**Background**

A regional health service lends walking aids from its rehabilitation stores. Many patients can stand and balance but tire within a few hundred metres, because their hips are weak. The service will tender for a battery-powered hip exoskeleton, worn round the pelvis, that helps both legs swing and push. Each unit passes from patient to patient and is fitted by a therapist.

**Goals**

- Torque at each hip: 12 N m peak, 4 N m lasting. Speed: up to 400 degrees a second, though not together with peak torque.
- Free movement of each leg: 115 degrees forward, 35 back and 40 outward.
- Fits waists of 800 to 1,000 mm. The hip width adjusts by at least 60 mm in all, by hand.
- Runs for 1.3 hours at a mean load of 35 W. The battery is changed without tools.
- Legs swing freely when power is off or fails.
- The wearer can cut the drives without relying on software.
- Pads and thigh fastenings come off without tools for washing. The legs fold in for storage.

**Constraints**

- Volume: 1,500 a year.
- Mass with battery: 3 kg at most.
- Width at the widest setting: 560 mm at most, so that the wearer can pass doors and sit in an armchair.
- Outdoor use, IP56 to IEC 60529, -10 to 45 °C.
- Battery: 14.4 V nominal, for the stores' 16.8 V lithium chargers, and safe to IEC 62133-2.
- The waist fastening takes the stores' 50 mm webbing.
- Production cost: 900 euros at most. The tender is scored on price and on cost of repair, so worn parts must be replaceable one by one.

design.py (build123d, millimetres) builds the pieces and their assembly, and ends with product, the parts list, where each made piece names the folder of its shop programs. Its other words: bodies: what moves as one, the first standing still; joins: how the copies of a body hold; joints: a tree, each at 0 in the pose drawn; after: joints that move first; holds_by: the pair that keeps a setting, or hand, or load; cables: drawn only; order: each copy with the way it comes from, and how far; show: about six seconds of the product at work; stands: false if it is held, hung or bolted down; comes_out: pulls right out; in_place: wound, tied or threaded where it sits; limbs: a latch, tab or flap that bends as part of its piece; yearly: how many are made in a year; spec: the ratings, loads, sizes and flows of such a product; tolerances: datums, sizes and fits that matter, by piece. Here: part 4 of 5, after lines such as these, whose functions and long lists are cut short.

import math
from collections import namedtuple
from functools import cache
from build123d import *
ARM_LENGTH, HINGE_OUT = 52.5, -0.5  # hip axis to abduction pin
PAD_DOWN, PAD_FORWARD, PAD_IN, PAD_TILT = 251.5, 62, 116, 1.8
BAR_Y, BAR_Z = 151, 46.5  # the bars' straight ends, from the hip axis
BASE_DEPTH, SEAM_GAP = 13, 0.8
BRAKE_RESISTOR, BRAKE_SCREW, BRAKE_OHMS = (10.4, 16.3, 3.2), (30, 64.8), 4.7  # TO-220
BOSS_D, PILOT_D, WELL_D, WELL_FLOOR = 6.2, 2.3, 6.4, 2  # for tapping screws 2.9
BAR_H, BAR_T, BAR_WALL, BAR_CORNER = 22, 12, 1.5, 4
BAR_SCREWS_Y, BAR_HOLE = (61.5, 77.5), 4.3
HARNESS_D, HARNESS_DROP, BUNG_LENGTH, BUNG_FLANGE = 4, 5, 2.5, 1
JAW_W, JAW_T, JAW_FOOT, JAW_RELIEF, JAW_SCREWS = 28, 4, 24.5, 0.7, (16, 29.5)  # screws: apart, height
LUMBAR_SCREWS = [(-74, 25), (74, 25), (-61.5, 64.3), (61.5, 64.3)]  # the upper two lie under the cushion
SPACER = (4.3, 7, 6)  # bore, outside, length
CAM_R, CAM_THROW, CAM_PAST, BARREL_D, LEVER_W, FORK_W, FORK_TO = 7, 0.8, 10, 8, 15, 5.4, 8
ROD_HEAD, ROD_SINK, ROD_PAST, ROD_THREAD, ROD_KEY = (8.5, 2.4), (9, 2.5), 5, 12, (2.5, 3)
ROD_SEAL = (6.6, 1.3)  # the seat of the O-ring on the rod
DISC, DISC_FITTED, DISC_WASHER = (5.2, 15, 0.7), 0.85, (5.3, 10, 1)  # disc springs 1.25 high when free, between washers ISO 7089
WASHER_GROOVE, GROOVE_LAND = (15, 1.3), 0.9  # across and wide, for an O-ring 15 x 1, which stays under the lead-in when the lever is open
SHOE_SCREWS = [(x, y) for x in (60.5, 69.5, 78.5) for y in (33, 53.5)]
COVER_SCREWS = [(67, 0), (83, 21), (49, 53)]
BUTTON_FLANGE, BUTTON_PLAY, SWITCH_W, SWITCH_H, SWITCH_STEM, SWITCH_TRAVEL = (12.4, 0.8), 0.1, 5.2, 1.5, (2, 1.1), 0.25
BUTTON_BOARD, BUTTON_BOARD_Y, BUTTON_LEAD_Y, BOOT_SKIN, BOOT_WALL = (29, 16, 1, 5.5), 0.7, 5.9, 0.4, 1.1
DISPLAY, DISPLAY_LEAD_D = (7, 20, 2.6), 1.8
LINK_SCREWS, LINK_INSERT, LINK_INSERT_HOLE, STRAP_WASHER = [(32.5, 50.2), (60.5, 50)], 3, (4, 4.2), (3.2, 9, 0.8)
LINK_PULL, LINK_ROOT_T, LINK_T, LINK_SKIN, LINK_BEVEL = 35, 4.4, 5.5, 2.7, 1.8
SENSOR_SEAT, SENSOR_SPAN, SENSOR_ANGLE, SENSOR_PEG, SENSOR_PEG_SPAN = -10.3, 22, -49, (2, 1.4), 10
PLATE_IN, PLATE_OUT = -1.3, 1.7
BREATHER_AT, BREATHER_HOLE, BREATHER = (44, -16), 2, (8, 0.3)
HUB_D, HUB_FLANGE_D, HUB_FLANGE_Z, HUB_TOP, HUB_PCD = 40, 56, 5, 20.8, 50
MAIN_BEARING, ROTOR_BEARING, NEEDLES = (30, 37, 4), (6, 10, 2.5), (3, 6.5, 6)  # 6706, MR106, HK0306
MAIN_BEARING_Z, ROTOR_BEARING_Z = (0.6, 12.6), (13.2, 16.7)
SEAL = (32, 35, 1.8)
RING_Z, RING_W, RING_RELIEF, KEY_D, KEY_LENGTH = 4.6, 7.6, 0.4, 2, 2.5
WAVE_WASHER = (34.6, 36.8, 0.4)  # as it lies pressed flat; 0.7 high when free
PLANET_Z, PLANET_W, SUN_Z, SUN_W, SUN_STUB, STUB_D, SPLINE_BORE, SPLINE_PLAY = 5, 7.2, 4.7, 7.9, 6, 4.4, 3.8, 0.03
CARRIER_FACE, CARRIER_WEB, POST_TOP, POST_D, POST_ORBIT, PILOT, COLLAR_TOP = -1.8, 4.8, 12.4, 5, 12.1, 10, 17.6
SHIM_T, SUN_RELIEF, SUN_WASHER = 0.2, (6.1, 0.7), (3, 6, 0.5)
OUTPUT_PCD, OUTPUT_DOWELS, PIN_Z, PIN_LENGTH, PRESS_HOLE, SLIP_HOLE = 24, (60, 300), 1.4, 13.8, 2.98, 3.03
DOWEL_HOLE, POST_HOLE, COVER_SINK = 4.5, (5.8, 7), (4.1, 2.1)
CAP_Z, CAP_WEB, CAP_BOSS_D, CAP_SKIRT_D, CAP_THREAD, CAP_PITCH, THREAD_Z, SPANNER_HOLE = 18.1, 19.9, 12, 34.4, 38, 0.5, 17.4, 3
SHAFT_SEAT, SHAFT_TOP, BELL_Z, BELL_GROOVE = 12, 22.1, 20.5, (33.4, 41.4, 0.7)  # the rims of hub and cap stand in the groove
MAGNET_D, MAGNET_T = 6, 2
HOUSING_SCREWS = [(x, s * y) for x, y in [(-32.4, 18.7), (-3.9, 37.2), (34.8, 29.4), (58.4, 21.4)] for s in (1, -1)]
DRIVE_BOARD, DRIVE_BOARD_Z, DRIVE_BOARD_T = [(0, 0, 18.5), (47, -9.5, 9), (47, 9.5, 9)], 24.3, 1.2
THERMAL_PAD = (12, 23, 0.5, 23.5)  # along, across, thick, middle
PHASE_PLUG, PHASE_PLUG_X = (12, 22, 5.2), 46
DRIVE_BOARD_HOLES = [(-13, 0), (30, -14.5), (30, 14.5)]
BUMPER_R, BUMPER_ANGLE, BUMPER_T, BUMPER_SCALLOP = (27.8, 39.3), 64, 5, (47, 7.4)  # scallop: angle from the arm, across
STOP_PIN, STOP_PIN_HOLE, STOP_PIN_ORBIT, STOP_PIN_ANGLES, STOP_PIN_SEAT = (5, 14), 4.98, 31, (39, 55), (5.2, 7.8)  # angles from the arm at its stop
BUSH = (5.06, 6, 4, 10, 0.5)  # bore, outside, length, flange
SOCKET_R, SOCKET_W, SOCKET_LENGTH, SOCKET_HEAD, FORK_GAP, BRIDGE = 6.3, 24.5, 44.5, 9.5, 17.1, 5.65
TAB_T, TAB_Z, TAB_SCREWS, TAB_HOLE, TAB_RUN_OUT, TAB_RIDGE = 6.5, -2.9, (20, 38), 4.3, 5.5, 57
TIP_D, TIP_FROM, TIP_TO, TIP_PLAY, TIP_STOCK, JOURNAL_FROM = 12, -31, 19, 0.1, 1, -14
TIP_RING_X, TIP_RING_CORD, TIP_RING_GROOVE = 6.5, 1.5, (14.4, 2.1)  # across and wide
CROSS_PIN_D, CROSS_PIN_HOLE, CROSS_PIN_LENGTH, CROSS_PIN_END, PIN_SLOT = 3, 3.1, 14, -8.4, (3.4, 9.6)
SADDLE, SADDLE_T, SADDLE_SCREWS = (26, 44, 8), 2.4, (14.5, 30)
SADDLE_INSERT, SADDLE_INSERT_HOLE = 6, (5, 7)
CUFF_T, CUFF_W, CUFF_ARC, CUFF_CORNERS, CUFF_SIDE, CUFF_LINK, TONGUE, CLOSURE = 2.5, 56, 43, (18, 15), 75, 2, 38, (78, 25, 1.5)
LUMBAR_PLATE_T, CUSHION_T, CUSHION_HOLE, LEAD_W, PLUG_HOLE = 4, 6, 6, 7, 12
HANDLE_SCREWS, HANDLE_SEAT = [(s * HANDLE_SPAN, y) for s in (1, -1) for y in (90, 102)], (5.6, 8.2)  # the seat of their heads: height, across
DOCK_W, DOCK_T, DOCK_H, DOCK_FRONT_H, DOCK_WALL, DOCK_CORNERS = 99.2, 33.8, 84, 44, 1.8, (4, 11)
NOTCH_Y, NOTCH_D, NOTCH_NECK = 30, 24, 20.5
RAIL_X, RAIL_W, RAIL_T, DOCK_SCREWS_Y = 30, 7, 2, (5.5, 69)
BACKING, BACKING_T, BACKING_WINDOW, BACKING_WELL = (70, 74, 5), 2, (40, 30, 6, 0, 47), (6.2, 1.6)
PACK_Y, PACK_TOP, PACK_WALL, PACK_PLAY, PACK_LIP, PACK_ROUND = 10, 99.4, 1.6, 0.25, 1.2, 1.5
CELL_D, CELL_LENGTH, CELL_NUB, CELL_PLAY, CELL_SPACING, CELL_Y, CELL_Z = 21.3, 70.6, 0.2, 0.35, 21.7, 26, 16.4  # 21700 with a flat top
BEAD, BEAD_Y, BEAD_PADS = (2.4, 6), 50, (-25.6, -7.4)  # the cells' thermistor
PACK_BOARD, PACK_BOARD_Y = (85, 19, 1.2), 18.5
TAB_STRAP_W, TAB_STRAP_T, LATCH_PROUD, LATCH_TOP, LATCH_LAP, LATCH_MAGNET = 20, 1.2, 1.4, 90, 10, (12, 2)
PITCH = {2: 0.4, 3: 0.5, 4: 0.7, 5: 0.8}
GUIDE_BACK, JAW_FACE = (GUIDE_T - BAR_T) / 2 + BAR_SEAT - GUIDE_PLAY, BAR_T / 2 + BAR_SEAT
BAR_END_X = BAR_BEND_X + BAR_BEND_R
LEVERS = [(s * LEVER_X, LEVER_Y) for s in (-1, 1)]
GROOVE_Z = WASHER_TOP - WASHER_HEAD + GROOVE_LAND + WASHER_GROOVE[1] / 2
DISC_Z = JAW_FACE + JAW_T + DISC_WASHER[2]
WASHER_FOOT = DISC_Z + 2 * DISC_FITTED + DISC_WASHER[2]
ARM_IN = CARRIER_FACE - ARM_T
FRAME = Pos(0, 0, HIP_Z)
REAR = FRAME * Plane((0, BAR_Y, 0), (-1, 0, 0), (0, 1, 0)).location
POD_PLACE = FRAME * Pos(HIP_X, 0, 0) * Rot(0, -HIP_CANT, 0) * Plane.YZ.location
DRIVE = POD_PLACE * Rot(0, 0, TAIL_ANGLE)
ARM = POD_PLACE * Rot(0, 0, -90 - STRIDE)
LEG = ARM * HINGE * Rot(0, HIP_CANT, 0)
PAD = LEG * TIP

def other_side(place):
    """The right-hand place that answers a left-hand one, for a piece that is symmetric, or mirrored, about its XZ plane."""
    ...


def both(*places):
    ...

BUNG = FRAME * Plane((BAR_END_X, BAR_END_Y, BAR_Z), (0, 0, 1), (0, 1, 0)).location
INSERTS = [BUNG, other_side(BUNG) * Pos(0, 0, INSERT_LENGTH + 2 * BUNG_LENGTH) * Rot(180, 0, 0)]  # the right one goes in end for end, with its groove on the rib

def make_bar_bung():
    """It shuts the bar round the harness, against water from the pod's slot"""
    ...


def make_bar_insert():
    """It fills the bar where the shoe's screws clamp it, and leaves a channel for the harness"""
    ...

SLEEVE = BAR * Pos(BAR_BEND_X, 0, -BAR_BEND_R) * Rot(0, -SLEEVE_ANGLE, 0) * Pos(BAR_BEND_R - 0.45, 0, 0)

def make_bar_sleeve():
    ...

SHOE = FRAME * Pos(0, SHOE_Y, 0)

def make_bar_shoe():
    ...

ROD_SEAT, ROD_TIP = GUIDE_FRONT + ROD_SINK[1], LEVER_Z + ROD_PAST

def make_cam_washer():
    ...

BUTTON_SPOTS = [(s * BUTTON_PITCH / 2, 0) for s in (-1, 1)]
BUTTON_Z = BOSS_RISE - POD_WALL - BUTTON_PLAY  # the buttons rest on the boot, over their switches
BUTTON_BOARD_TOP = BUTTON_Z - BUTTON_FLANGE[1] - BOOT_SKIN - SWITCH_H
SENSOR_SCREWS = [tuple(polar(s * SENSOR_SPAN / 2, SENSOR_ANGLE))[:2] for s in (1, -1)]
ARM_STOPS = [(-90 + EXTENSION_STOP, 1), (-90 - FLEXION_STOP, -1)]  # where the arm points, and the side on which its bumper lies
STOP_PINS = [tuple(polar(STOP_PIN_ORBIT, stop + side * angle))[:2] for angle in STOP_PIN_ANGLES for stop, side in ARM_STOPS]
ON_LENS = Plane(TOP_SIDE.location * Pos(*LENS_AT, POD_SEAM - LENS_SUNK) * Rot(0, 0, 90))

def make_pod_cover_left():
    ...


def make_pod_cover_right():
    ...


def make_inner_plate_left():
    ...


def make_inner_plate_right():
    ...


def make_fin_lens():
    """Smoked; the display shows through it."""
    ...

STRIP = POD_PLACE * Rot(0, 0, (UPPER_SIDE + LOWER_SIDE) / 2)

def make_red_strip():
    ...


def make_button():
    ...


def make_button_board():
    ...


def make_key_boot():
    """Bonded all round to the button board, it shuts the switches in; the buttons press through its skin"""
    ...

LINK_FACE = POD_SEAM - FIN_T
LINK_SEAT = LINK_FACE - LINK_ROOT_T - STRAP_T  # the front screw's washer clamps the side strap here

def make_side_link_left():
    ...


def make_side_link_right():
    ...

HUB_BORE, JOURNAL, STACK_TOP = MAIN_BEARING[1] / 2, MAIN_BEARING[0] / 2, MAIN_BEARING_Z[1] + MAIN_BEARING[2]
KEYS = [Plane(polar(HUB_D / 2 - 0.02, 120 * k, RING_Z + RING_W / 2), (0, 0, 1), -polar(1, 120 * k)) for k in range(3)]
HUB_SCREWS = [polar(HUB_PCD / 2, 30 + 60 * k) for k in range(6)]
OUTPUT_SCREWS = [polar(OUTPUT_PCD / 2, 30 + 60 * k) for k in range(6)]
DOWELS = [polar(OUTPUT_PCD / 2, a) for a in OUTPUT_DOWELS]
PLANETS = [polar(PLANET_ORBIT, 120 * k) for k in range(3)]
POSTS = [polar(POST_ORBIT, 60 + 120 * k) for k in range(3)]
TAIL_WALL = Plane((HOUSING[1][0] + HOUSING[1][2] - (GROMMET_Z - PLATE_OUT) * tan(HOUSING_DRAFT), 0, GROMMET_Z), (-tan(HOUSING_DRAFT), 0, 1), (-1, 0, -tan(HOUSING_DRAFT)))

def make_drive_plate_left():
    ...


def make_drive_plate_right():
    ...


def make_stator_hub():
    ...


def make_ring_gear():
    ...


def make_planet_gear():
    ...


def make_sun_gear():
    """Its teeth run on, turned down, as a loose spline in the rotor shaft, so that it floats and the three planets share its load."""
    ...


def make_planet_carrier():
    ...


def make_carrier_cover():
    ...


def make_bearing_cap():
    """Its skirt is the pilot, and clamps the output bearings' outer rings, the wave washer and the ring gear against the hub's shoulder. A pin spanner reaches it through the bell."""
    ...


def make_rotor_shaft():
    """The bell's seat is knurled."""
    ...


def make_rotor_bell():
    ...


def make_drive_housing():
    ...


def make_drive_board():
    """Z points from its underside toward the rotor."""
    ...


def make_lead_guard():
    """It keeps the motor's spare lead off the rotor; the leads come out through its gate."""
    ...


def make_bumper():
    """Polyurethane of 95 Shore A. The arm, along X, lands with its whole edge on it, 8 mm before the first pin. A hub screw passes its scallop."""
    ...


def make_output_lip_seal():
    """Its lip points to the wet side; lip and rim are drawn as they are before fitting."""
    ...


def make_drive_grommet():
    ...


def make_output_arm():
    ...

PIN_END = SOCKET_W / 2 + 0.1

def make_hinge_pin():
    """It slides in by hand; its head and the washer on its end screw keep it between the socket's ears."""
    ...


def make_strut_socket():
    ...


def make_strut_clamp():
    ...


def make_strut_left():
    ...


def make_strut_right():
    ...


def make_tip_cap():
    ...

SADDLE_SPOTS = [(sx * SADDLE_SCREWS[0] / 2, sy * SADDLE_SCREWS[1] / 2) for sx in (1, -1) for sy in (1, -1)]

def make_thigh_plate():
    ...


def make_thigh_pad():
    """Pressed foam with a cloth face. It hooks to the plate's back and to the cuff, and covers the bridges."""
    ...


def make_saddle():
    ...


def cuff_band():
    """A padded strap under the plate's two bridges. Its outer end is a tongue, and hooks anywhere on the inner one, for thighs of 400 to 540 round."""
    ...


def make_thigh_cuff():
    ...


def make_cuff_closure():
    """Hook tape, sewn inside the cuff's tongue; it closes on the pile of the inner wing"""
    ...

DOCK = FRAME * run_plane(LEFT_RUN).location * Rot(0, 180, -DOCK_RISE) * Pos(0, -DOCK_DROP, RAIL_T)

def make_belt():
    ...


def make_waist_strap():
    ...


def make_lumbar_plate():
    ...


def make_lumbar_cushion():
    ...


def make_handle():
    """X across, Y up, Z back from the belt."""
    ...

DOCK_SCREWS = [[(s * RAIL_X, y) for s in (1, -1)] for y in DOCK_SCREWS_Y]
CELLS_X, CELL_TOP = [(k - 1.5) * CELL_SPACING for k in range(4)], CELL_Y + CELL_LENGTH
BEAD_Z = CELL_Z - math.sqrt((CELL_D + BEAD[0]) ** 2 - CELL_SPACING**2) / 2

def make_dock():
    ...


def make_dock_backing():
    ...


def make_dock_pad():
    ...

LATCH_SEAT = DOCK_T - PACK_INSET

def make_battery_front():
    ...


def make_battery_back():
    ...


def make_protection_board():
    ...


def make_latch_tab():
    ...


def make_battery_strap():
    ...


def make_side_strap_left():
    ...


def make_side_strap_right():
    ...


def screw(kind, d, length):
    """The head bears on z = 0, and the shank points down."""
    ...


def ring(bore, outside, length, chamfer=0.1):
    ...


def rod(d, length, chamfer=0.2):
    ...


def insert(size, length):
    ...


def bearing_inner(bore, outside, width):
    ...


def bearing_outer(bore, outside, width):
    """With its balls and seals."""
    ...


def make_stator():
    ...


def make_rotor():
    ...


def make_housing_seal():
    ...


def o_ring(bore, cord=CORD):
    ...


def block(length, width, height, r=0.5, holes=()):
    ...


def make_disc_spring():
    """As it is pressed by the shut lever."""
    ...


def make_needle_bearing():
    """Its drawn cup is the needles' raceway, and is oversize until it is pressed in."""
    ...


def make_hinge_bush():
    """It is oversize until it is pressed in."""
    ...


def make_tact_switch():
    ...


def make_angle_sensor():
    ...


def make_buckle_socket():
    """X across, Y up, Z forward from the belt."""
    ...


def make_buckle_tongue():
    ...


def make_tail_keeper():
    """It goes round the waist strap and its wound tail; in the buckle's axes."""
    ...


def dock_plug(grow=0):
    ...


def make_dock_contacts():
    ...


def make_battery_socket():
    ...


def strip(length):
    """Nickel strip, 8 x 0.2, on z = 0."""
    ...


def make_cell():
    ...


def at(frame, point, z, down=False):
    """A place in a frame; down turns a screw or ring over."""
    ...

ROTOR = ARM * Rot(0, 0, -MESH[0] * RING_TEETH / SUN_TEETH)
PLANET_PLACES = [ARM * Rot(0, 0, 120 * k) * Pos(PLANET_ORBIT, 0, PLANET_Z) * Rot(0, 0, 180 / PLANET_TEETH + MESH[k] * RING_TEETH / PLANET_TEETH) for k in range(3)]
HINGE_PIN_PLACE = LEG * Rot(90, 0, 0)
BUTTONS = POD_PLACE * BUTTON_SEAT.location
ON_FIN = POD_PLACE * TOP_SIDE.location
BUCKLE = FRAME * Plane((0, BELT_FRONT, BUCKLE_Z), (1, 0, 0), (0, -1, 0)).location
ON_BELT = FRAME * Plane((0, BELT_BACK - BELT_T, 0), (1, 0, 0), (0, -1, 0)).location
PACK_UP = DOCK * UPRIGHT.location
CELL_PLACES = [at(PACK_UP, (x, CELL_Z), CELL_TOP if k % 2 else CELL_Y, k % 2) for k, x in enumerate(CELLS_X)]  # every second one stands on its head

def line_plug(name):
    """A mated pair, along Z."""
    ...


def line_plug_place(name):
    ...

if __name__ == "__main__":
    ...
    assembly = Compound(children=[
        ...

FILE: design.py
        *[at(REAR, p, z) * ring(*DISC_WASHER) for p in LEVERS for z in (JAW_FACE + JAW_T, WASHER_FOOT - DISC_WASHER[2])],  # Spring seat
        *[at(REAR, p, DISC_Z + DISC_FITTED, down) * make_disc_spring() for p in LEVERS for down in (True, False)],  # Disc spring
        *[at(REAR, p, 0) * make_cam_washer() for p in LEVERS],  # Cam washer
        *[at(REAR, p, GROOVE_Z) * o_ring(WASHER_GROOVE[0]) for p in LEVERS],  # Washer O-ring
        *[at(REAR, p, WASHER_FOOT + ROD_SEAL[1] / 2) * o_ring(5) for p in LEVERS],  # Rod O-ring
        *[p * make_bar_sleeve() for p in both(SLEEVE)],  # Bar sleeve
        *[p * make_bar_bung() for p in both(BUNG)],  # Bar bung
        *[p * make_bar_insert() for p in INSERTS],  # Bar insert
        *[p * make_bar_shoe() for p in both(SHOE)],  # Bar shoe
        *[p * screw("ISO7380", 4, 20) for p in both(*(FRAME * Pos(BAR_END_X - BAR_T / 2, y, BAR_Z) * Rot(0, -90, 0) for y in BAR_SCREWS_Y))],  # Bar screw, thread lock
        *[p * screw("ISO4762", 3, 8) for p in both(*(at(POD_PLACE, q, PLATE_OUT) for q in SHOE_SCREWS))],  # Shoe screw, thread lock
        POD_PLACE * make_drive_plate_left(),  # Drive plate left-1
        other_side(POD_PLACE) * make_drive_plate_right(),  # Drive plate right-1
        *[p * make_stator_hub() for p in both(DRIVE)],  # Stator hub
        *[p * screw("ISO10642", 3, 6) for p in both(*(at(DRIVE, q, PLATE_IN, True) for q in HUB_SCREWS))],  # Hub screw, thread lock
        *[p * make_stator() for p in both(DRIVE)],  # Motor stator
        *[p * make_rotor() for p in both(ROTOR)],  # Motor rotor
        *[p * make_rotor_bell() for p in both(ROTOR)],  # Rotor bell
        *[p * make_rotor_shaft() for p in both(ROTOR)],  # Rotor shaft
        *[p * make_sun_gear() for p in both(ROTOR)],  # Sun gear
        *[p * ring(*SUN_WASHER, 0.05) for p in both(ARM * Pos(0, 0, CARRIER_WEB - SUN_RELIEF[1]))],  # Sun washer
        *[p * rod(MAGNET_D, MAGNET_T) for p in both(ROTOR * Pos(0, 0, SHAFT_TOP - MAGNET_T))],  # Rotor encoder magnet
        *[p * bearing_inner(*ROTOR_BEARING) for p in both(*(DRIVE * Pos(0, 0, z) for z in ROTOR_BEARING_Z))],  # Rotor bearing inner ring
        *[p * bearing_outer(*ROTOR_BEARING) for p in both(*(DRIVE * Pos(0, 0, z) for z in ROTOR_BEARING_Z))],  # Rotor bearing outer ring
        *[p * make_bearing_cap() for p in both(DRIVE)],  # Bearing cap
        *[p * ring(2 * JOURNAL + 0.05, SEAL[0], SHIM_T, 0.02) for p in both(ARM * Pos(0, 0, STACK_TOP))],  # Bearing shim
        *[p * make_ring_gear() for p in both(DRIVE)],  # Ring gear
        *[p * ring(*WAVE_WASHER, 0.05) for p in both(DRIVE * Pos(0, 0, RING_Z + RING_W))],  # Wave washer
        *[p * rod(KEY_D, KEY_LENGTH) for p in both(*(DRIVE * key.location * Pos(0, 0, 0.02) for key in KEYS))],  # Ring key pin
        *[p * make_planet_gear() for p in both(*PLANET_PLACES)],  # Planet gear
        *[p * Pos(0, 0, (PLANET_W - NEEDLES[2]) / 2) * make_needle_bearing() for p in both(*PLANET_PLACES)],  # Needle bearing
        *[p * rod(NEEDLES[0], PIN_LENGTH) for p in both(*(at(ARM, q, PIN_Z) for q in PLANETS))],  # Planet pin
        *[p * make_planet_carrier() for p in both(ARM)],  # Planet carrier
        *[p * make_carrier_cover() for p in both(ARM)],  # Carrier cover
        *[p * screw("ISO4762", 2, 8) for p in both(*(at(ARM, q, COLLAR_TOP - COVER_SINK[1]) for q in POSTS))],  # Carrier screw, thread lock
        *[p * bearing_inner(*MAIN_BEARING) for p in both(*(DRIVE * Pos(0, 0, z) for z in MAIN_BEARING_Z))],  # Output bearing inner ring
        *[p * bearing_outer(*MAIN_BEARING) for p in both(*(DRIVE * Pos(0, 0, z) for z in MAIN_BEARING_Z))],  # Output bearing outer ring
        *[p * make_output_lip_seal() for p in both(DRIVE * Pos(0, 0, PLATE_IN))],  # Output lip seal
        *[p * make_drive_housing() for p in both(DRIVE)],  # Drive housing
        *[p * make_housing_seal() for p in both(DRIVE)],  # Housing O-ring
        *[p * screw("ISO10642", 2, 6) for p in both(*(at(DRIVE, q, PLATE_IN, True) for q in HOUSING_SCREWS))],  # Housing screw, thread lock
        *[p * make_drive_board() for p in both(at(DRIVE, (0, 0), DRIVE_BOARD_Z + DRIVE_BOARD_T, True))],  # Drive board
        *[p * screw("ISO7045", 2, 4) for p in both(*(at(DRIVE, q, DRIVE_BOARD_Z, True) for q in DRIVE_BOARD_HOLES))],  # Drive board screw, thread lock
        *[p * block(*THERMAL_PAD[:3], 1) for p in both(at(DRIVE, (THERMAL_PAD[3], 0), DRIVE_BOARD_Z + DRIVE_BOARD_T))],  # Thermal pad
        *[p * make_drive_grommet() for p in both(DRIVE * TAIL_WALL.location)],  # Drive grommet
        *[p * make_lead_guard() for p in both(DRIVE)],  # Lead guard
        *[p * block(*PHASE_PLUG) for p in both(at(DRIVE, (PHASE_PLUG_X, 0), PLATE_OUT))],  # Phase plug
        *[p * rod(*BREATHER, 0.05) for p in both(at(DRIVE, BREATHER_AT, PLATE_OUT))],  # Breather patch
        *[p * line_plug("harness") for p in both(line_plug_place("harness"))],  # Harness plug
        *[p * line_plug("sensors") for p in both(line_plug_place("sensors"))],  # Signal plug
        *[p * line_plug("buttons") for p in both(line_plug_place("buttons"))],  # Button plug
        *[p * rod(*STOP_PIN, 0.5) for p in both(*(at(POD_PLACE, q, PLATE_OUT, True) for q in STOP_PINS))],  # Stop pin
        *[at(p * Rot(0, 0, hand * stop), (0, 0), PLATE_IN - BUMPER_T / 2, hand * side < 0) * make_bumper() for p, hand in zip(both(POD_PLACE), (1, -1)) for stop, side in ARM_STOPS],  # Bumper
        *[p * make_output_arm() for p in both(ARM)],  # Output arm
        *[p * screw("ISO10642", 3, 8) for p in both(*(at(ARM, q, ARM_IN, True) for q in OUTPUT_SCREWS))],  # Arm screw, thread lock
        *[p * rod(3, 8, 0.3) for p in both(*(at(ARM, q, ARM_IN) for q in DOWELS))],  # Arm dowel
        *[p * rod(MAGNET_D, MAGNET_T) for p in both(ARM * Pos(0, 0, ARM_IN))],  # Output encoder magnet
        *[p * make_angle_sensor() for p in both(POD_PLACE * Rot(0, 0, SENSOR_ANGLE) * Pos(0, 0, SENSOR_SEAT))],  # Output encoder
        *[p * screw("TAPPING", 2.2, 6.5) for p in both(*(at(POD_PLACE, q, SENSOR_SEAT + 1.6) for q in SENSOR_SCREWS))],  # Encoder screw
        POD_PLACE * make_pod_cover_left(),  # Pod cover left-1
        other_side(POD_PLACE) * make_pod_cover_right(),  # Pod cover right-1
        POD_PLACE * make_inner_plate_left(),  # Inner plate left-1
        other_side(POD_PLACE) * make_inner_plate_right(),  # Inner plate right-1
        *[p * block(*DISPLAY) for p in both(POD_PLACE * ON_LENS.location * Pos(0, 0, -DISPLAY[2]))],  # Display
        *[p * make_fin_lens() for p in both(POD_PLACE * ON_LENS.location)],  # Fin lens
        *[p * screw("TAPPING", 2.9, 13) for p in both(*(at(POD_PLACE, q, PLATE_IN - WELL_FLOOR, True) for q in COVER_SCREWS))],  # Pod screw
        *[p * make_red_strip() for p in both(STRIP)],  # Red strip
        *[p * make_button() for p in both(*(at(BUTTONS, q, BUTTON_Z) for q in BUTTON_SPOTS))],  # Button
        *[p * Rot(0, 0, 180 * k) * make_button_board() for k, p in enumerate(both(at(BUTTONS, (0, BUTTON_BOARD_Y), BUTTON_BOARD_TOP - BUTTON_BOARD[2])))],  # Button board
        *[p * make_key_boot() for p in both(at(BUTTONS, (0, BUTTON_BOARD_Y), BUTTON_BOARD_TOP))],  # Key boot
        *[p * make_tact_switch() for p in both(*(at(BUTTONS, q, BUTTON_BOARD_TOP) for q in BUTTON_SPOTS))],  # Tact switch
        *[p * rod(*SWITCH_STEM, 0.05) for p in both(*(at(BUTTONS, q, BUTTON_BOARD_TOP + SWITCH_H - SWITCH_STEM[1]) for q in BUTTON_SPOTS))],  # Tact switch stem
        POD_PLACE * make_side_link_left(),  # Side link left-1
        other_side(POD_PLACE) * make_side_link_right(),  # Side link right-1
        *[p * insert(3, LINK_INSERT) for p in both(*(at(ON_FIN, q, LINK_FACE, True) for q in LINK_SCREWS))],  # Link insert

        *[p * ring(*STRAP_WASHER) for p in both(at(ON_FIN, LINK_SCREWS[0], LINK_SEAT, True))],  # Strap washer
        *[p * screw("ISO7380", 3, 10) for p in both(at(ON_FIN, LINK_SCREWS[0], LINK_SEAT - STRAP_WASHER[2], True))],  # Strap screw, nylon patch
        *[p * screw("ISO7380", 3, 8) for p in both(at(ON_FIN, LINK_SCREWS[1], LINK_FACE - LINK_ROOT_T, True))],  # Link screw, nylon patch
        *[p * make_strut_socket() for p in both(LEG)],  # Strut socket
        *[p * make_hinge_bush() for p in both(*(LEG * Rot(a, 0, 0) * Pos(0, 0, FORK_GAP / 2 - BUSH[4]) for a in (90, -90)))],  # Hinge bush
        *[p * make_hinge_pin() for p in both(HINGE_PIN_PLACE)],  # Hinge pin
        *[p * ring(3.2, 7, 0.5) for p in both(at(HINGE_PIN_PLACE, (0, 0), -PIN_END, True))],  # Hinge washer
        *[p * screw("ISO7380", 3, 6) for p in both(at(HINGE_PIN_PLACE, (0, 0), -PIN_END - 0.5, True))],  # Hinge screw, thread lock
        LEG * make_strut_left(),  # Strut left-1
        other_side(LEG) * make_strut_right(),  # Strut right-1
        *[p * make_strut_clamp() for p in both(LEG)],  # Strut clamp
        *[p * screw("ISO10642", 4, 14) for p in both(*(at(LEG, (x, 0), -SOCKET_R, True) for x in TAB_SCREWS))],  # Strut screw, thread lock
        *[p * rod(CROSS_PIN_D, CROSS_PIN_LENGTH, 0.3) for p in both(PAD * Pos(0, 0, CROSS_PIN_END))],  # Cross pin
        *[p * make_tip_cap() for p in both(PAD * Rot(0, 90, 0))],  # Tip cap
        *[p * o_ring(TIP_D, TIP_RING_CORD) for p in both(PAD * Pos(TIP_RING_X, 0, 0) * Rot(0, 90, 0))],  # Tip O-ring
        *[p * make_thigh_plate() for p in both(PAD)],  # Thigh plate
        *[p * make_saddle() for p in both(PAD)],  # Saddle
        *[p * insert(4, SADDLE_INSERT) for p in both(*(at(PAD, q, 0) for q in SADDLE_SPOTS))],  # Saddle insert
        *[p * screw("wafer", 4, 8) for p in both(*(at(PAD, q, SADDLE_T) for q in SADDLE_SPOTS))],  # Saddle screw, nylon patch
        *[p * make_thigh_cuff() for p in both(PAD)],  # Thigh cuff
        *[p * cuff_band()[0].plane.location * Pos(CLOSURE[0] / 2 + 1 - TONGUE, -CUFF_W / 4, CUFF_T) * make_cuff_closure() for p in both(PAD)],  # Cuff closure
        *[p * make_thigh_pad() for p in both(PAD)],  # Thigh pad
        FRAME * make_belt(),  # Belt-1
        BUCKLE * make_buckle_socket(),  # Buckle socket-1
        BUCKLE * make_buckle_tongue(),  # Buckle tongue-1
        FRAME * make_waist_strap(),  # Waist strap-1
        BUCKLE * make_tail_keeper(),  # Tail keeper-1
        *[at(ON_BELT, p, 0, True) * ring(*SPACER) for p in LUMBAR_SCREWS],  # Lumbar spacer
        ON_BELT * make_lumbar_plate(),  # Lumbar plate-1
        *[at(ON_BELT, p, LUMBAR_PLATE_T) * screw("ISO7380", 4, 16) for p in LUMBAR_SCREWS],  # Lumbar screw, nylon patch
        FRAME * make_lumbar_cushion(),  # Lumbar cushion-1
        REAR * Pos(0, 0, -BASE_DEPTH) * make_handle(),  # Handle-1
        *[at(REAR, p, HANDLE_SEAT[0] - BASE_DEPTH) * screw("ISO7380", 4, 12) for p in HANDLE_SCREWS],  # Handle screw, nylon patch
        FRAME * make_side_strap_left(),  # Side strap left-1
        FRAME * make_side_strap_right(),  # Side strap right-1
        DOCK * make_dock(),  # Dock-1
        DOCK * make_dock_backing(),  # Dock backing-1
        *[at(DOCK, p, -RAIL_T - BACKING_WELL[1], True) * screw("TAPPING", 2.9, 9.5) for p in DOCK_SCREWS[0]],  # Lower dock screw
        *[at(DOCK, p, DOCK_WALL) * screw("ISO10642", 3, 8) for p in DOCK_SCREWS[1]],  # Upper dock screw, nylon patch
        *[at(DOCK, p, -RAIL_T) * insert(3, 4) for p in DOCK_SCREWS[1]],  # Dock insert
        DOCK * make_dock_contacts(),  # Dock contacts-1
        DOCK * dock_plug(),  # Dock plug-1
        DOCK * make_dock_pad(),  # Dock pad-1
        DOCK * make_battery_back(),  # Battery back-1
        DOCK * make_battery_front(),  # Battery front-1
        *[p * make_cell() for p in CELL_PLACES],  # Cell
        *[p * Pos(0, 0, CELL_LENGTH - CELL_NUB) * ring(9, CELL_D - 1, CELL_NUB, 0.02) for p in CELL_PLACES],  # Cell insulator
        at(PACK_UP, (0, BEAD_Z), BEAD_Y) * rod(*BEAD, 0.5),  # Cell thermistor-1
        *[at(PACK_UP, (x, CELL_Z), z) * strip(CELL_SPACING + 8) for x, z in ((-CELL_SPACING, CELL_TOP), (0, CELL_Y - 0.2), (CELL_SPACING, CELL_TOP))],  # Cell link
        *[at(PACK_UP, (x, CELL_Z), CELL_Y - 0.2) * strip(12) for x in CELLS_X[::3]],  # Cell tab
        at(PACK_UP, (0, CELL_Z), PACK_BOARD_Y - PACK_BOARD[2]) * make_protection_board(),  # Protection board-1
        DOCK * make_battery_socket(),  # Battery socket-1
        *[at(DOCK, (0, NOTCH_Y), z) * rod(*LATCH_MAGNET) for z in (LATCH_SEAT - PACK_WALL - LATCH_MAGNET[1], LATCH_SEAT)],  # Latch magnet
        DOCK * make_latch_tab(),  # Latch tab-1
        DOCK * make_battery_strap(),  # Battery strap-1
    ])


# ================================================================ product
def point(place, *local):
    return [round(v, 3) for v in (place * Pos(*local)).position]


def way(place, *local):
    return [round(v, 5) for v in (place * Pos(*local)).position - place.position]


def made(material, finish, **more):
    return {"material": material, "finish": finish, **more}


def bought(name, finish, material=None, grams=None, **more):
    return {"bought": name, "finish": finish, **({"material": material, "grams": grams} if material else {}), **more}


def thread(male, d, pitch, start, end):
    return [{"male": male, "d": d, "pitch": pitch, "from": list(start), "to": list(end)}]


def put(names, come=None, travel=20):
    return {"put": names, **({"from": come, "travel": travel} if come else {})}


def group(name, *steps):
    return {"group": name, "steps": list(steps)}


def cable(d, finish, *through):
    return {"d": d, "finish": finish, "through": [list(stop) for stop in through]}


def in_full(name):
    """A screw's name says how it is locked."""
    return name + "".join(f", {how}" for how, screws in LOCKED.items() if name in screws)


def every(name, count):
    return [f"{in_full(name)}-{k + 1}" for k in range(count)]


# The thread lock also seals the screws that pass into the drives. Case and guide screws have a sealing coat under their heads.
LOCKED = {"thread lock": ["Stop screw", "Bar screw", "Shoe screw", "Hub screw", "Carrier screw", "Housing screw", "Drive board screw", "Arm screw", "Strut screw", "Hinge screw", "Brake screw"],
          "nylon patch": ["Guide screw", "Jaw screw", "Lumbar screw", "Handle screw", "Link screw", "Strap screw", "Upper dock screw", "Saddle screw"]}
GREY, BLACK, RED = "#4b4b4d plastic", "#262627 plastic", "#8c161b plastic"
ANODISED, CLOTH, DARK_STEEL = "#242426 anodised", "#313133 fabric", "blackened steel"
STATOR = "frameless outer-rotor motor 18N20P 14.4 V, 0.46 N m rated, 1.4 N m peak, 0.165 N m per root watt, with thermistor"
BUCKLE_NAME, CONNECTOR = "side-release buckle for 50 mm webbing", "blade battery connector, 5 ways, 20 A"
SWITCH = "tact switch SKQG 5.2x5.2x1.5, 12 V 50 mA"
OUTPUT_BALLS, ROTOR_BALLS = "thin-section ball bearing 6706-2RS 30x37x4", "open ball bearing MR106 6x10x2.5"
MADE = {
    "Rear base": made("PC-ABS", GREY), "Rear cover": made("PC-ABS", GREY), "Seam gasket": made("silicone", "black rubber"), "Foot": made("rubber EPDM", "#2c2c2d rubber"),
    "Bar guide": made("aluminium 6061-T6", "#4a4a46 anodised"), "Main board": made("FR4", "green"), "Bar": made("aluminium 6061-T6", ANODISED),
    "Lock lever": made("aluminium 6061-T6", "#9c1a1c anodised"), "Cam washer": made("stainless steel 303", DARK_STEEL), "Clamp jaw": made("aluminium 6061-T6", "#4a4a46 anodised"),
    "Barrel pin": made("stainless steel 303", "stainless steel", threads=thread(False, 5, PITCH[5], (0, -BARREL_D / 2, 0), (0, BARREL_D / 2, 0))),
    "Pull rod": made("stainless steel 303", "stainless steel", threads=thread(True, 5, PITCH[5], (0, 0, ROD_TIP), (0, 0, ROD_TIP - ROD_THREAD))),
    "Bar sleeve": made("TPE", "#3c3c3e plastic"), "Bar bung": made("silicone", "black rubber"), "Bar insert": made("aluminium 6061-T6", "aluminium"), "Bar shoe": made("aluminium 6061-T6", "aluminium"),
    "Lead grommet": made("silicone", "black rubber"), "Drive grommet": made("silicone", "black rubber"), "Output lip seal": made("rubber NBR", "black rubber"),
    "Drive plate left": made("aluminium 7075-T6", ANODISED), "Drive plate right": made("aluminium 7075-T6", ANODISED),
    "Stator hub": made("aluminium 6061-T6", "aluminium", threads=thread(False, CAP_THREAD, CAP_PITCH, (0, 0, HUB_TOP), (0, 0, THREAD_Z))),
    "Bearing cap": made("aluminium 6061-T6", "aluminium", threads=thread(True, CAP_THREAD, CAP_PITCH, (0, 0, CAP_Z - 0.2), (0, 0, HUB_TOP))),
    "Rotor bell": made("aluminium 6061-T6", "aluminium"), "Rotor shaft": made("stainless steel 303", "stainless steel"),
    "Sun gear": made("case-hardening steel 16MnCr5", "steel"), "Planet gear": made("case-hardening steel 16MnCr5", "steel"), "Ring gear": made("alloy steel 42CrMo4", "steel"),
    "Planet carrier": made("aluminium 7075-T6", "#4a4a46 anodised"), "Lead guard": made("PA6", BLACK), "Carrier cover": made("aluminium 7075-T6", "aluminium"),
    "Drive housing": made("aluminium A380", "aluminium"), "Drive board": made("FR4", "green"), "Bumper": made("TPU", "#8c161b rubber"), "Output arm": made("aluminium 7075-T6", ANODISED),
    "Pod cover left": made("PC-ABS", GREY), "Pod cover right": made("PC-ABS", GREY), "Inner plate left": made("PC-ABS", "#333335 plastic"), "Inner plate right": made("PC-ABS", "#333335 plastic"),
    "Red strip": made("PC", RED), "Button": made("PC", "#c9cbce plastic"), "Button board": made("FR4", "green"), "Key boot": made("silicone", "black rubber"), "Fin lens": made("PC", "#0c0c0e plastic"),
    "Side link left": made("PA6", "#2f2f31 plastic"), "Side link right": made("PA6", "#2f2f31 plastic"),
    "Strut socket": made("aluminium 7075-T6", ANODISED), "Hinge pin": made("stainless steel 420", "stainless steel"), "Strut clamp": made("aluminium 7075-T6", ANODISED),
    "Strut left": made("aluminium 6061-T6", "#38383a anodised"), "Strut right": made("aluminium 6061-T6", "#38383a anodised"),
    "Tip cap": made("PA6", BLACK), "Thigh plate": made("PA6-GF30", BLACK), "Saddle": made("PA6-GF30", BLACK), "Thigh cuff": made("fabric", CLOTH), "Cuff closure": made("fabric", CLOTH),
    "Thigh pad": made("foam", "#2b2b2c fabric"),
    "Belt": made("fabric", "#38393b fabric"), "Waist strap": made("fabric", "#3d4043 fabric"), "Lumbar plate": made("aluminium 6061-T6", ANODISED), "Lumbar cushion": made("foam", "#2b2b2c fabric"), "Handle": made("TPU", "#343436 plastic"),
    "Side strap left": made("fabric", CLOTH), "Side strap right": made("fabric", CLOTH), "Dock pad": made("foam", "#2b2b2c fabric"),
    "Dock": made("PC-ABS", GREY), "Dock backing": made("PC-ABS", BLACK), "Battery back": made("PC-ABS V0", GREY), "Battery front": made("PC-ABS V0", GREY),
    "Protection board": made("FR4", "green"), "Latch tab": made("PC-ABS", GREY), "Battery strap": made("fabric", CLOTH)}
SCREWS = {
    "Case screw": "TAPPING 2.9x13", "Guide screw": "ISO10642 M3x10", "Main board screw": "TAPPING 2.2x6.5", "Stop screw": "ISO4762 M3x5", "Jaw screw": "ISO4762 M3x20",
    "Bar screw": "ISO7380 M4x20", "Shoe screw": "ISO4762 M3x8", "Hub screw": "ISO10642 M3x6", "Carrier screw": "ISO4762 M2x8", "Housing screw": "ISO10642 M2x6",
    "Drive board screw": "ISO7045 M2x4", "Arm screw": "ISO10642 M3x8", "Encoder screw": "TAPPING 2.2x6.5", "Pod screw": "TAPPING 2.9x13", "Link screw": "ISO7380 M3x8",
    "Strap screw": "ISO7380 M3x10", "Brake screw": "ISO7380 M3x8",
    "Strut screw": "ISO10642 M4x14", "Lumbar screw": "ISO7380 M4x16", "Handle screw": "ISO7380 M4x12", "Lower dock screw": "TAPPING 2.9x9.5", "Upper dock screw": "ISO10642 M3x8"}
BRIGHT = {
    "Hinge washer": "ISO7089 M3", "Hinge screw": "ISO7380 M3x6", "Ring key pin": "ISO2338 2x2.5", "Spring seat": "ISO7089 M5", "Stop pin": "ISO2338 5x14", "Arm dowel": "ISO2338 3x8",
    "Cross pin": "ISO2338 3x14", "Rotor encoder magnet": "MAGNET 6x2", "Output encoder magnet": "MAGNET 6x2", "Latch magnet": "MAGNET 12x2"}  # the encoders' magnets are magnetised across
UNITS = {
    "Disc spring": bought("disc spring DIN 2093 15x5.2x0.7, free height 1.25", DARK_STEEL, "spring steel", 0.85),
    "Lumbar spacer": bought("spacer sleeve 4.3x7x6", "aluminium", "aluminium 6061-T6", 0.4), "Tail keeper": bought("elastic keeper loop for 50 mm webbing", CLOTH, "fabric", 1),
    "Brake resistor": bought(f"power resistor TO-220, {BRAKE_OHMS} ohm 35 W, insulated tab", "black plastic", "PBT-GF30", 2),
    "Bearing shim": bought("shim ring 30x32, picked from 0.1 to 0.3 for 0.02 of end play", "steel", "spring steel", 0.15),
    "Wave washer": bought("wave spring washer 34.6x36.8x0.4, 8 waves, free height 0.7, 170 N when flat", "steel", "stainless spring steel 301", 0.4),
    "Thermal pad": bought("self-adhesive thermal gap pad 12x23x0.5, 3 W/mK", "#8aa0b4 rubber", "silicone", 0.4), "Breather patch": bought("adhesive membrane vent 8 mm on polyester fleece, IP67", "white plastic", "PET", 0.02),
    "Phase plug": bought("MR30 plug and socket, 3 ways, 15 A", "yellow plastic", "PA6", 2.5), "Dock plug": bought("XT30 plug, angled, 15 A", "yellow plastic", "PA6", 1.5),
    "Harness plug": bought("sealed in-line plug and socket, 2 ways 10 A and 3 signal ways, IP67", "black plastic", "PA6", 4),
    "Signal plug": bought("sealed in-line plug and socket, 4 ways, IP67", "black plastic", "PA6", 1.5),
    "Button plug": bought("sealed in-line plug and socket, 5 ways, IP67", "black plastic", "PA6", 1.5),  # one way is blind, so that it can't be swapped with the signal plug
    "Display": bought("OLED display module 20x7, I2C, 3.3 V 10 mA, potted", "black plastic", "PBT-GF30", 0.6),
    "Cell insulator": bought("insulating ring for 21700 cells, self-adhesive", "#7fa98c plastic", "card", 0.04), "Cell thermistor": bought("NTC thermistor bead 10k, epoxy coated", "black plastic", "PBT-GF30", 0.1),
    "Sun washer": bought("hardened shim ring DIN 988 3x6x0.5", "steel", "spring steel", 0.08), "Strap washer": bought("wide washer ISO 7093 3.2x9x0.8", DARK_STEEL, "stainless steel 304", 0.35),
    "Link insert": bought("INSERT M3x3", "brass"), "Dock insert": bought("INSERT M3x4", "brass"), "Saddle insert": bought("INSERT M4x6", "brass"),
    "Cell": bought("lithium-ion cell 21700, flat top, 3.6 V 5 Ah, 10 A lasting", "steel", "steel DC01", 70),
    "Tact switch": bought(SWITCH, "steel", "PBT-GF30", 0.05), "Tact switch stem": bought(SWITCH, "black plastic", "PBT-GF30", 0.01),
    "Saddle screw": bought("wafer-head socket screw M4x8", "stainless steel", "stainless steel 304", 1.5, threads=thread(True, 4, PITCH[4], (0, 0, 0), (0, 0, -8))),
    "Vent plug": bought("snap-in membrane vent, 5 mm hole, IP67", RED, "TPE", 0.2),
    "Washer O-ring": bought("ORING 15x1", "black rubber"), "Rod O-ring": bought("ORING 5x1", "black rubber"), "Tip O-ring": bought("ORING 12x1.5", "black rubber"),
    "Motor stator": bought(STATOR, "copper", "electrical steel M270-35A", 100), "Motor rotor": bought(STATOR, "steel", "mild steel S235", 47),
    "Rotor bearing inner ring": bought(ROTOR_BALLS, "steel", "bearing steel 100Cr6", 0.25), "Rotor bearing outer ring": bought(ROTOR_BALLS, "steel", "bearing steel 100Cr6", 0.45),
    "Output bearing inner ring": bought(OUTPUT_BALLS, "steel", "bearing steel 100Cr6", 3), "Output bearing outer ring": bought(OUTPUT_BALLS, "steel", "bearing steel 100Cr6", 4.5),
    "Needle bearing": bought("drawn cup needle roller bearing HK0306 3x6.5x6", "steel", "bearing steel 100Cr6", 0.7), "Planet pin": bought("needle roller NRB 3x13.8", "steel", "bearing steel 100Cr6", 0.76),
    "Housing O-ring": bought("O-ring 84x1 NBR 70", "black rubber", "rubber NBR", 0.25),
    "Output encoder": bought("magnetic angle sensor module AS5600 12 bit, I2C, 3.3 V 7 mA, potted", "black plastic", "PBT-GF30", 1.5),
    "Hinge bush": bought("flanged polymer plain bearing 5x6x4", "#55575a plastic", "acetal (POM)", 0.1),
    "Buckle socket": bought(BUCKLE_NAME, "#444547 plastic", "acetal (POM)", 22), "Buckle tongue": bought(BUCKLE_NAME, "#444547 plastic", "acetal (POM)", 17),
    "Dock contacts": bought(CONNECTOR + ", plug", "black plastic", "PBT-GF30", 3), "Battery socket": bought(CONNECTOR + ", socket", "black plastic", "PBT-GF30", 3),
    "Cell link": bought("nickel-plated cell link 30x8x0.2", "steel", "steel DC01", 0.4), "Cell tab": bought("nickel-plated cell tab 12x8x0.2", "steel", "steel DC01", 0.2)}
EACH_SIDE = {
    "Bar screw": 2, "Shoe screw": 6, "Hub screw": 6, "Rotor bearing inner ring": 2, "Rotor bearing outer ring": 2, "Ring key pin": 3, "Planet gear": 3, "Needle bearing": 3, "Planet pin": 3,
    "Carrier screw": 3, "Output bearing inner ring": 2, "Output bearing outer ring": 2, "Housing screw": 8, "Drive board screw": 3, "Stop pin": 4, "Bumper": 2, "Arm screw": 6,
    "Arm dowel": 2, "Encoder screw": 2, "Pod screw": 3, "Button": 2, "Tact switch": 2, "Tact switch stem": 2, "Link insert": 2, "Hinge bush": 2, "Strut screw": 2, "Saddle insert": 4, "Saddle screw": 4,
    "Jaw screw": 2, "Spring seat": 2, "Disc spring": 2}
LINKS = {
    "pod": ["Bar", "Bar sleeve", "Bar bung", "Bar insert", "Bar shoe", "Bar screw", "Shoe screw", "Drive plate", "Stator hub", "Hub screw", "Motor stator", "Rotor bearing outer ring", "Bearing cap",
            "Ring gear", "Wave washer", "Ring key pin", "Output bearing outer ring", "Output lip seal", "Drive housing", "Housing O-ring", "Housing screw", "Drive board", "Drive board screw", "Drive grommet",
            "Stop pin", "Bumper", "Output encoder", "Encoder screw", "Pod cover", "Inner plate", "Pod screw", "Red strip", "Button board", "Tact switch", "Side link", "Link screw",
            "Link insert", "Strap washer", "Strap screw", "Thermal pad", "Lead guard", "Phase plug", "Breather patch", "Harness plug", "Signal plug", "Button plug", "Display", "Fin lens", "Key boot"],
    "rotor": ["Motor rotor", "Rotor bell", "Rotor shaft", "Sun gear", "Rotor encoder magnet", "Rotor bearing inner ring"],
    "arm": ["Planet carrier", "Carrier cover", "Carrier screw", "Planet pin", "Output bearing inner ring", "Output arm", "Arm screw", "Arm dowel", "Output encoder magnet",
            "Sun washer", "Bearing shim", "Hinge pin", "Hinge washer", "Hinge screw"],
    "strut": ["Strut socket", "Hinge bush", "Strut", "Strut clamp", "Strut screw", "Cross pin", "Tip cap"],
    "pad": ["Thigh plate", "Saddle", "Tip O-ring", "Saddle insert", "Saddle screw", "Thigh cuff", "Cuff closure", "Thigh pad"],
    "lever": ["Lock lever"]}
SIDE_JOINS = [
    ("Bar sleeve", "Bar", "glue"), ("Bar insert", "Bar", "glue"), ("Bar shoe", "Bar", "glue"), ("Bar bung", "Bar", "press"),
    ("Motor stator", "Stator hub", "glue"), ("Motor rotor", "Rotor bell", "glue"), ("Rotor bell", "Rotor shaft", "press"), ("Rotor encoder magnet", "Rotor shaft", "glue"),
    ("Rotor bearing inner ring", "Rotor shaft", "glue"),  # a retaining compound, cured under a light end load
    ("Bearing cap", "Stator hub", "glue"),  # a thread lock of medium strength
    ("Needle bearing", "Planet gear", "press"), ("Sun washer", "Planet carrier", "glue"),
    ("Output lip seal", "Stator hub", "press"), ("Planet pin", "Planet carrier", "press"), ("Arm dowel", "Planet carrier", "press"),
    ("Output encoder magnet", "Planet carrier", "glue"), ("Stop pin", "Drive plate", "press"), ("Bumper", "Stop pin", "glue"), ("Drive grommet", "Drive housing", "snap"),
    *((name, "Drive plate", "glue") for name in ("Lead guard", "Phase plug", "Breather patch", "Harness plug", "Signal plug", "Button plug")),
    ("Display", "Inner plate", "glue"), ("Fin lens", "Inner plate", "glue"), ("Key boot", "Button board", "glue"), ("Thermal pad", "Drive housing", "glue"),
    ("Stator hub", "Drive plate", "glue"),  # a flange sealant, under the screws
    ("Red strip", "Pod cover", "glue"), ("Button board", "Pod cover", "glue"), ("Tact switch", "Button board", "solder"),
    ("Hinge bush", "Strut socket", "press"), ("Strut", "Strut socket", "glue"), ("Cross pin", "Strut", "glue"), ("Tip cap", "Strut", "glue"),
    ("Saddle insert", "Thigh plate", "press"), ("Link insert", "Inner plate", "press"),  # knurled, and set hot
    ("Thigh pad", "Thigh plate", "glue"), ("Thigh pad", "Thigh cuff", "glue"),  # by hook tape, so that it comes off to be washed
    ("Cuff closure", "Thigh cuff", "sew")]  # sewn to one end; the other hooks on, and is opened to put the cuff on
RATED, PEAK, HIP_SPEED = 4, 12, 400  # N m and degrees a second at the hip
PAD_FORCE = round(PEAK * 1000 / math.hypot(ARM_LENGTH + PAD_DOWN, PAD_FORWARD))
VOLTS, PACK_PEAK, BUS_PEAK, PHASE_PEAK = 14.4, 12, 8, 10  # A from the battery, to one drive, and in its phases
HARNESS_Z = BAR_Z - HARNESS_DROP
# The left harness curls under the rear cover's hump and rolls down through the guide's window; the curl gives the length for the widest setting
HARNESS_LOOP = [((-22.5, 27, 20.5), (-1, 0.35, 0)), ((-30.5, 38.5, 22), (0, 1, 0.15)), ((-18.5, 50.5, 24), (1, 0, 0)), ((-6.5, BAR_Z, 12), (0, -0.45, -1))]
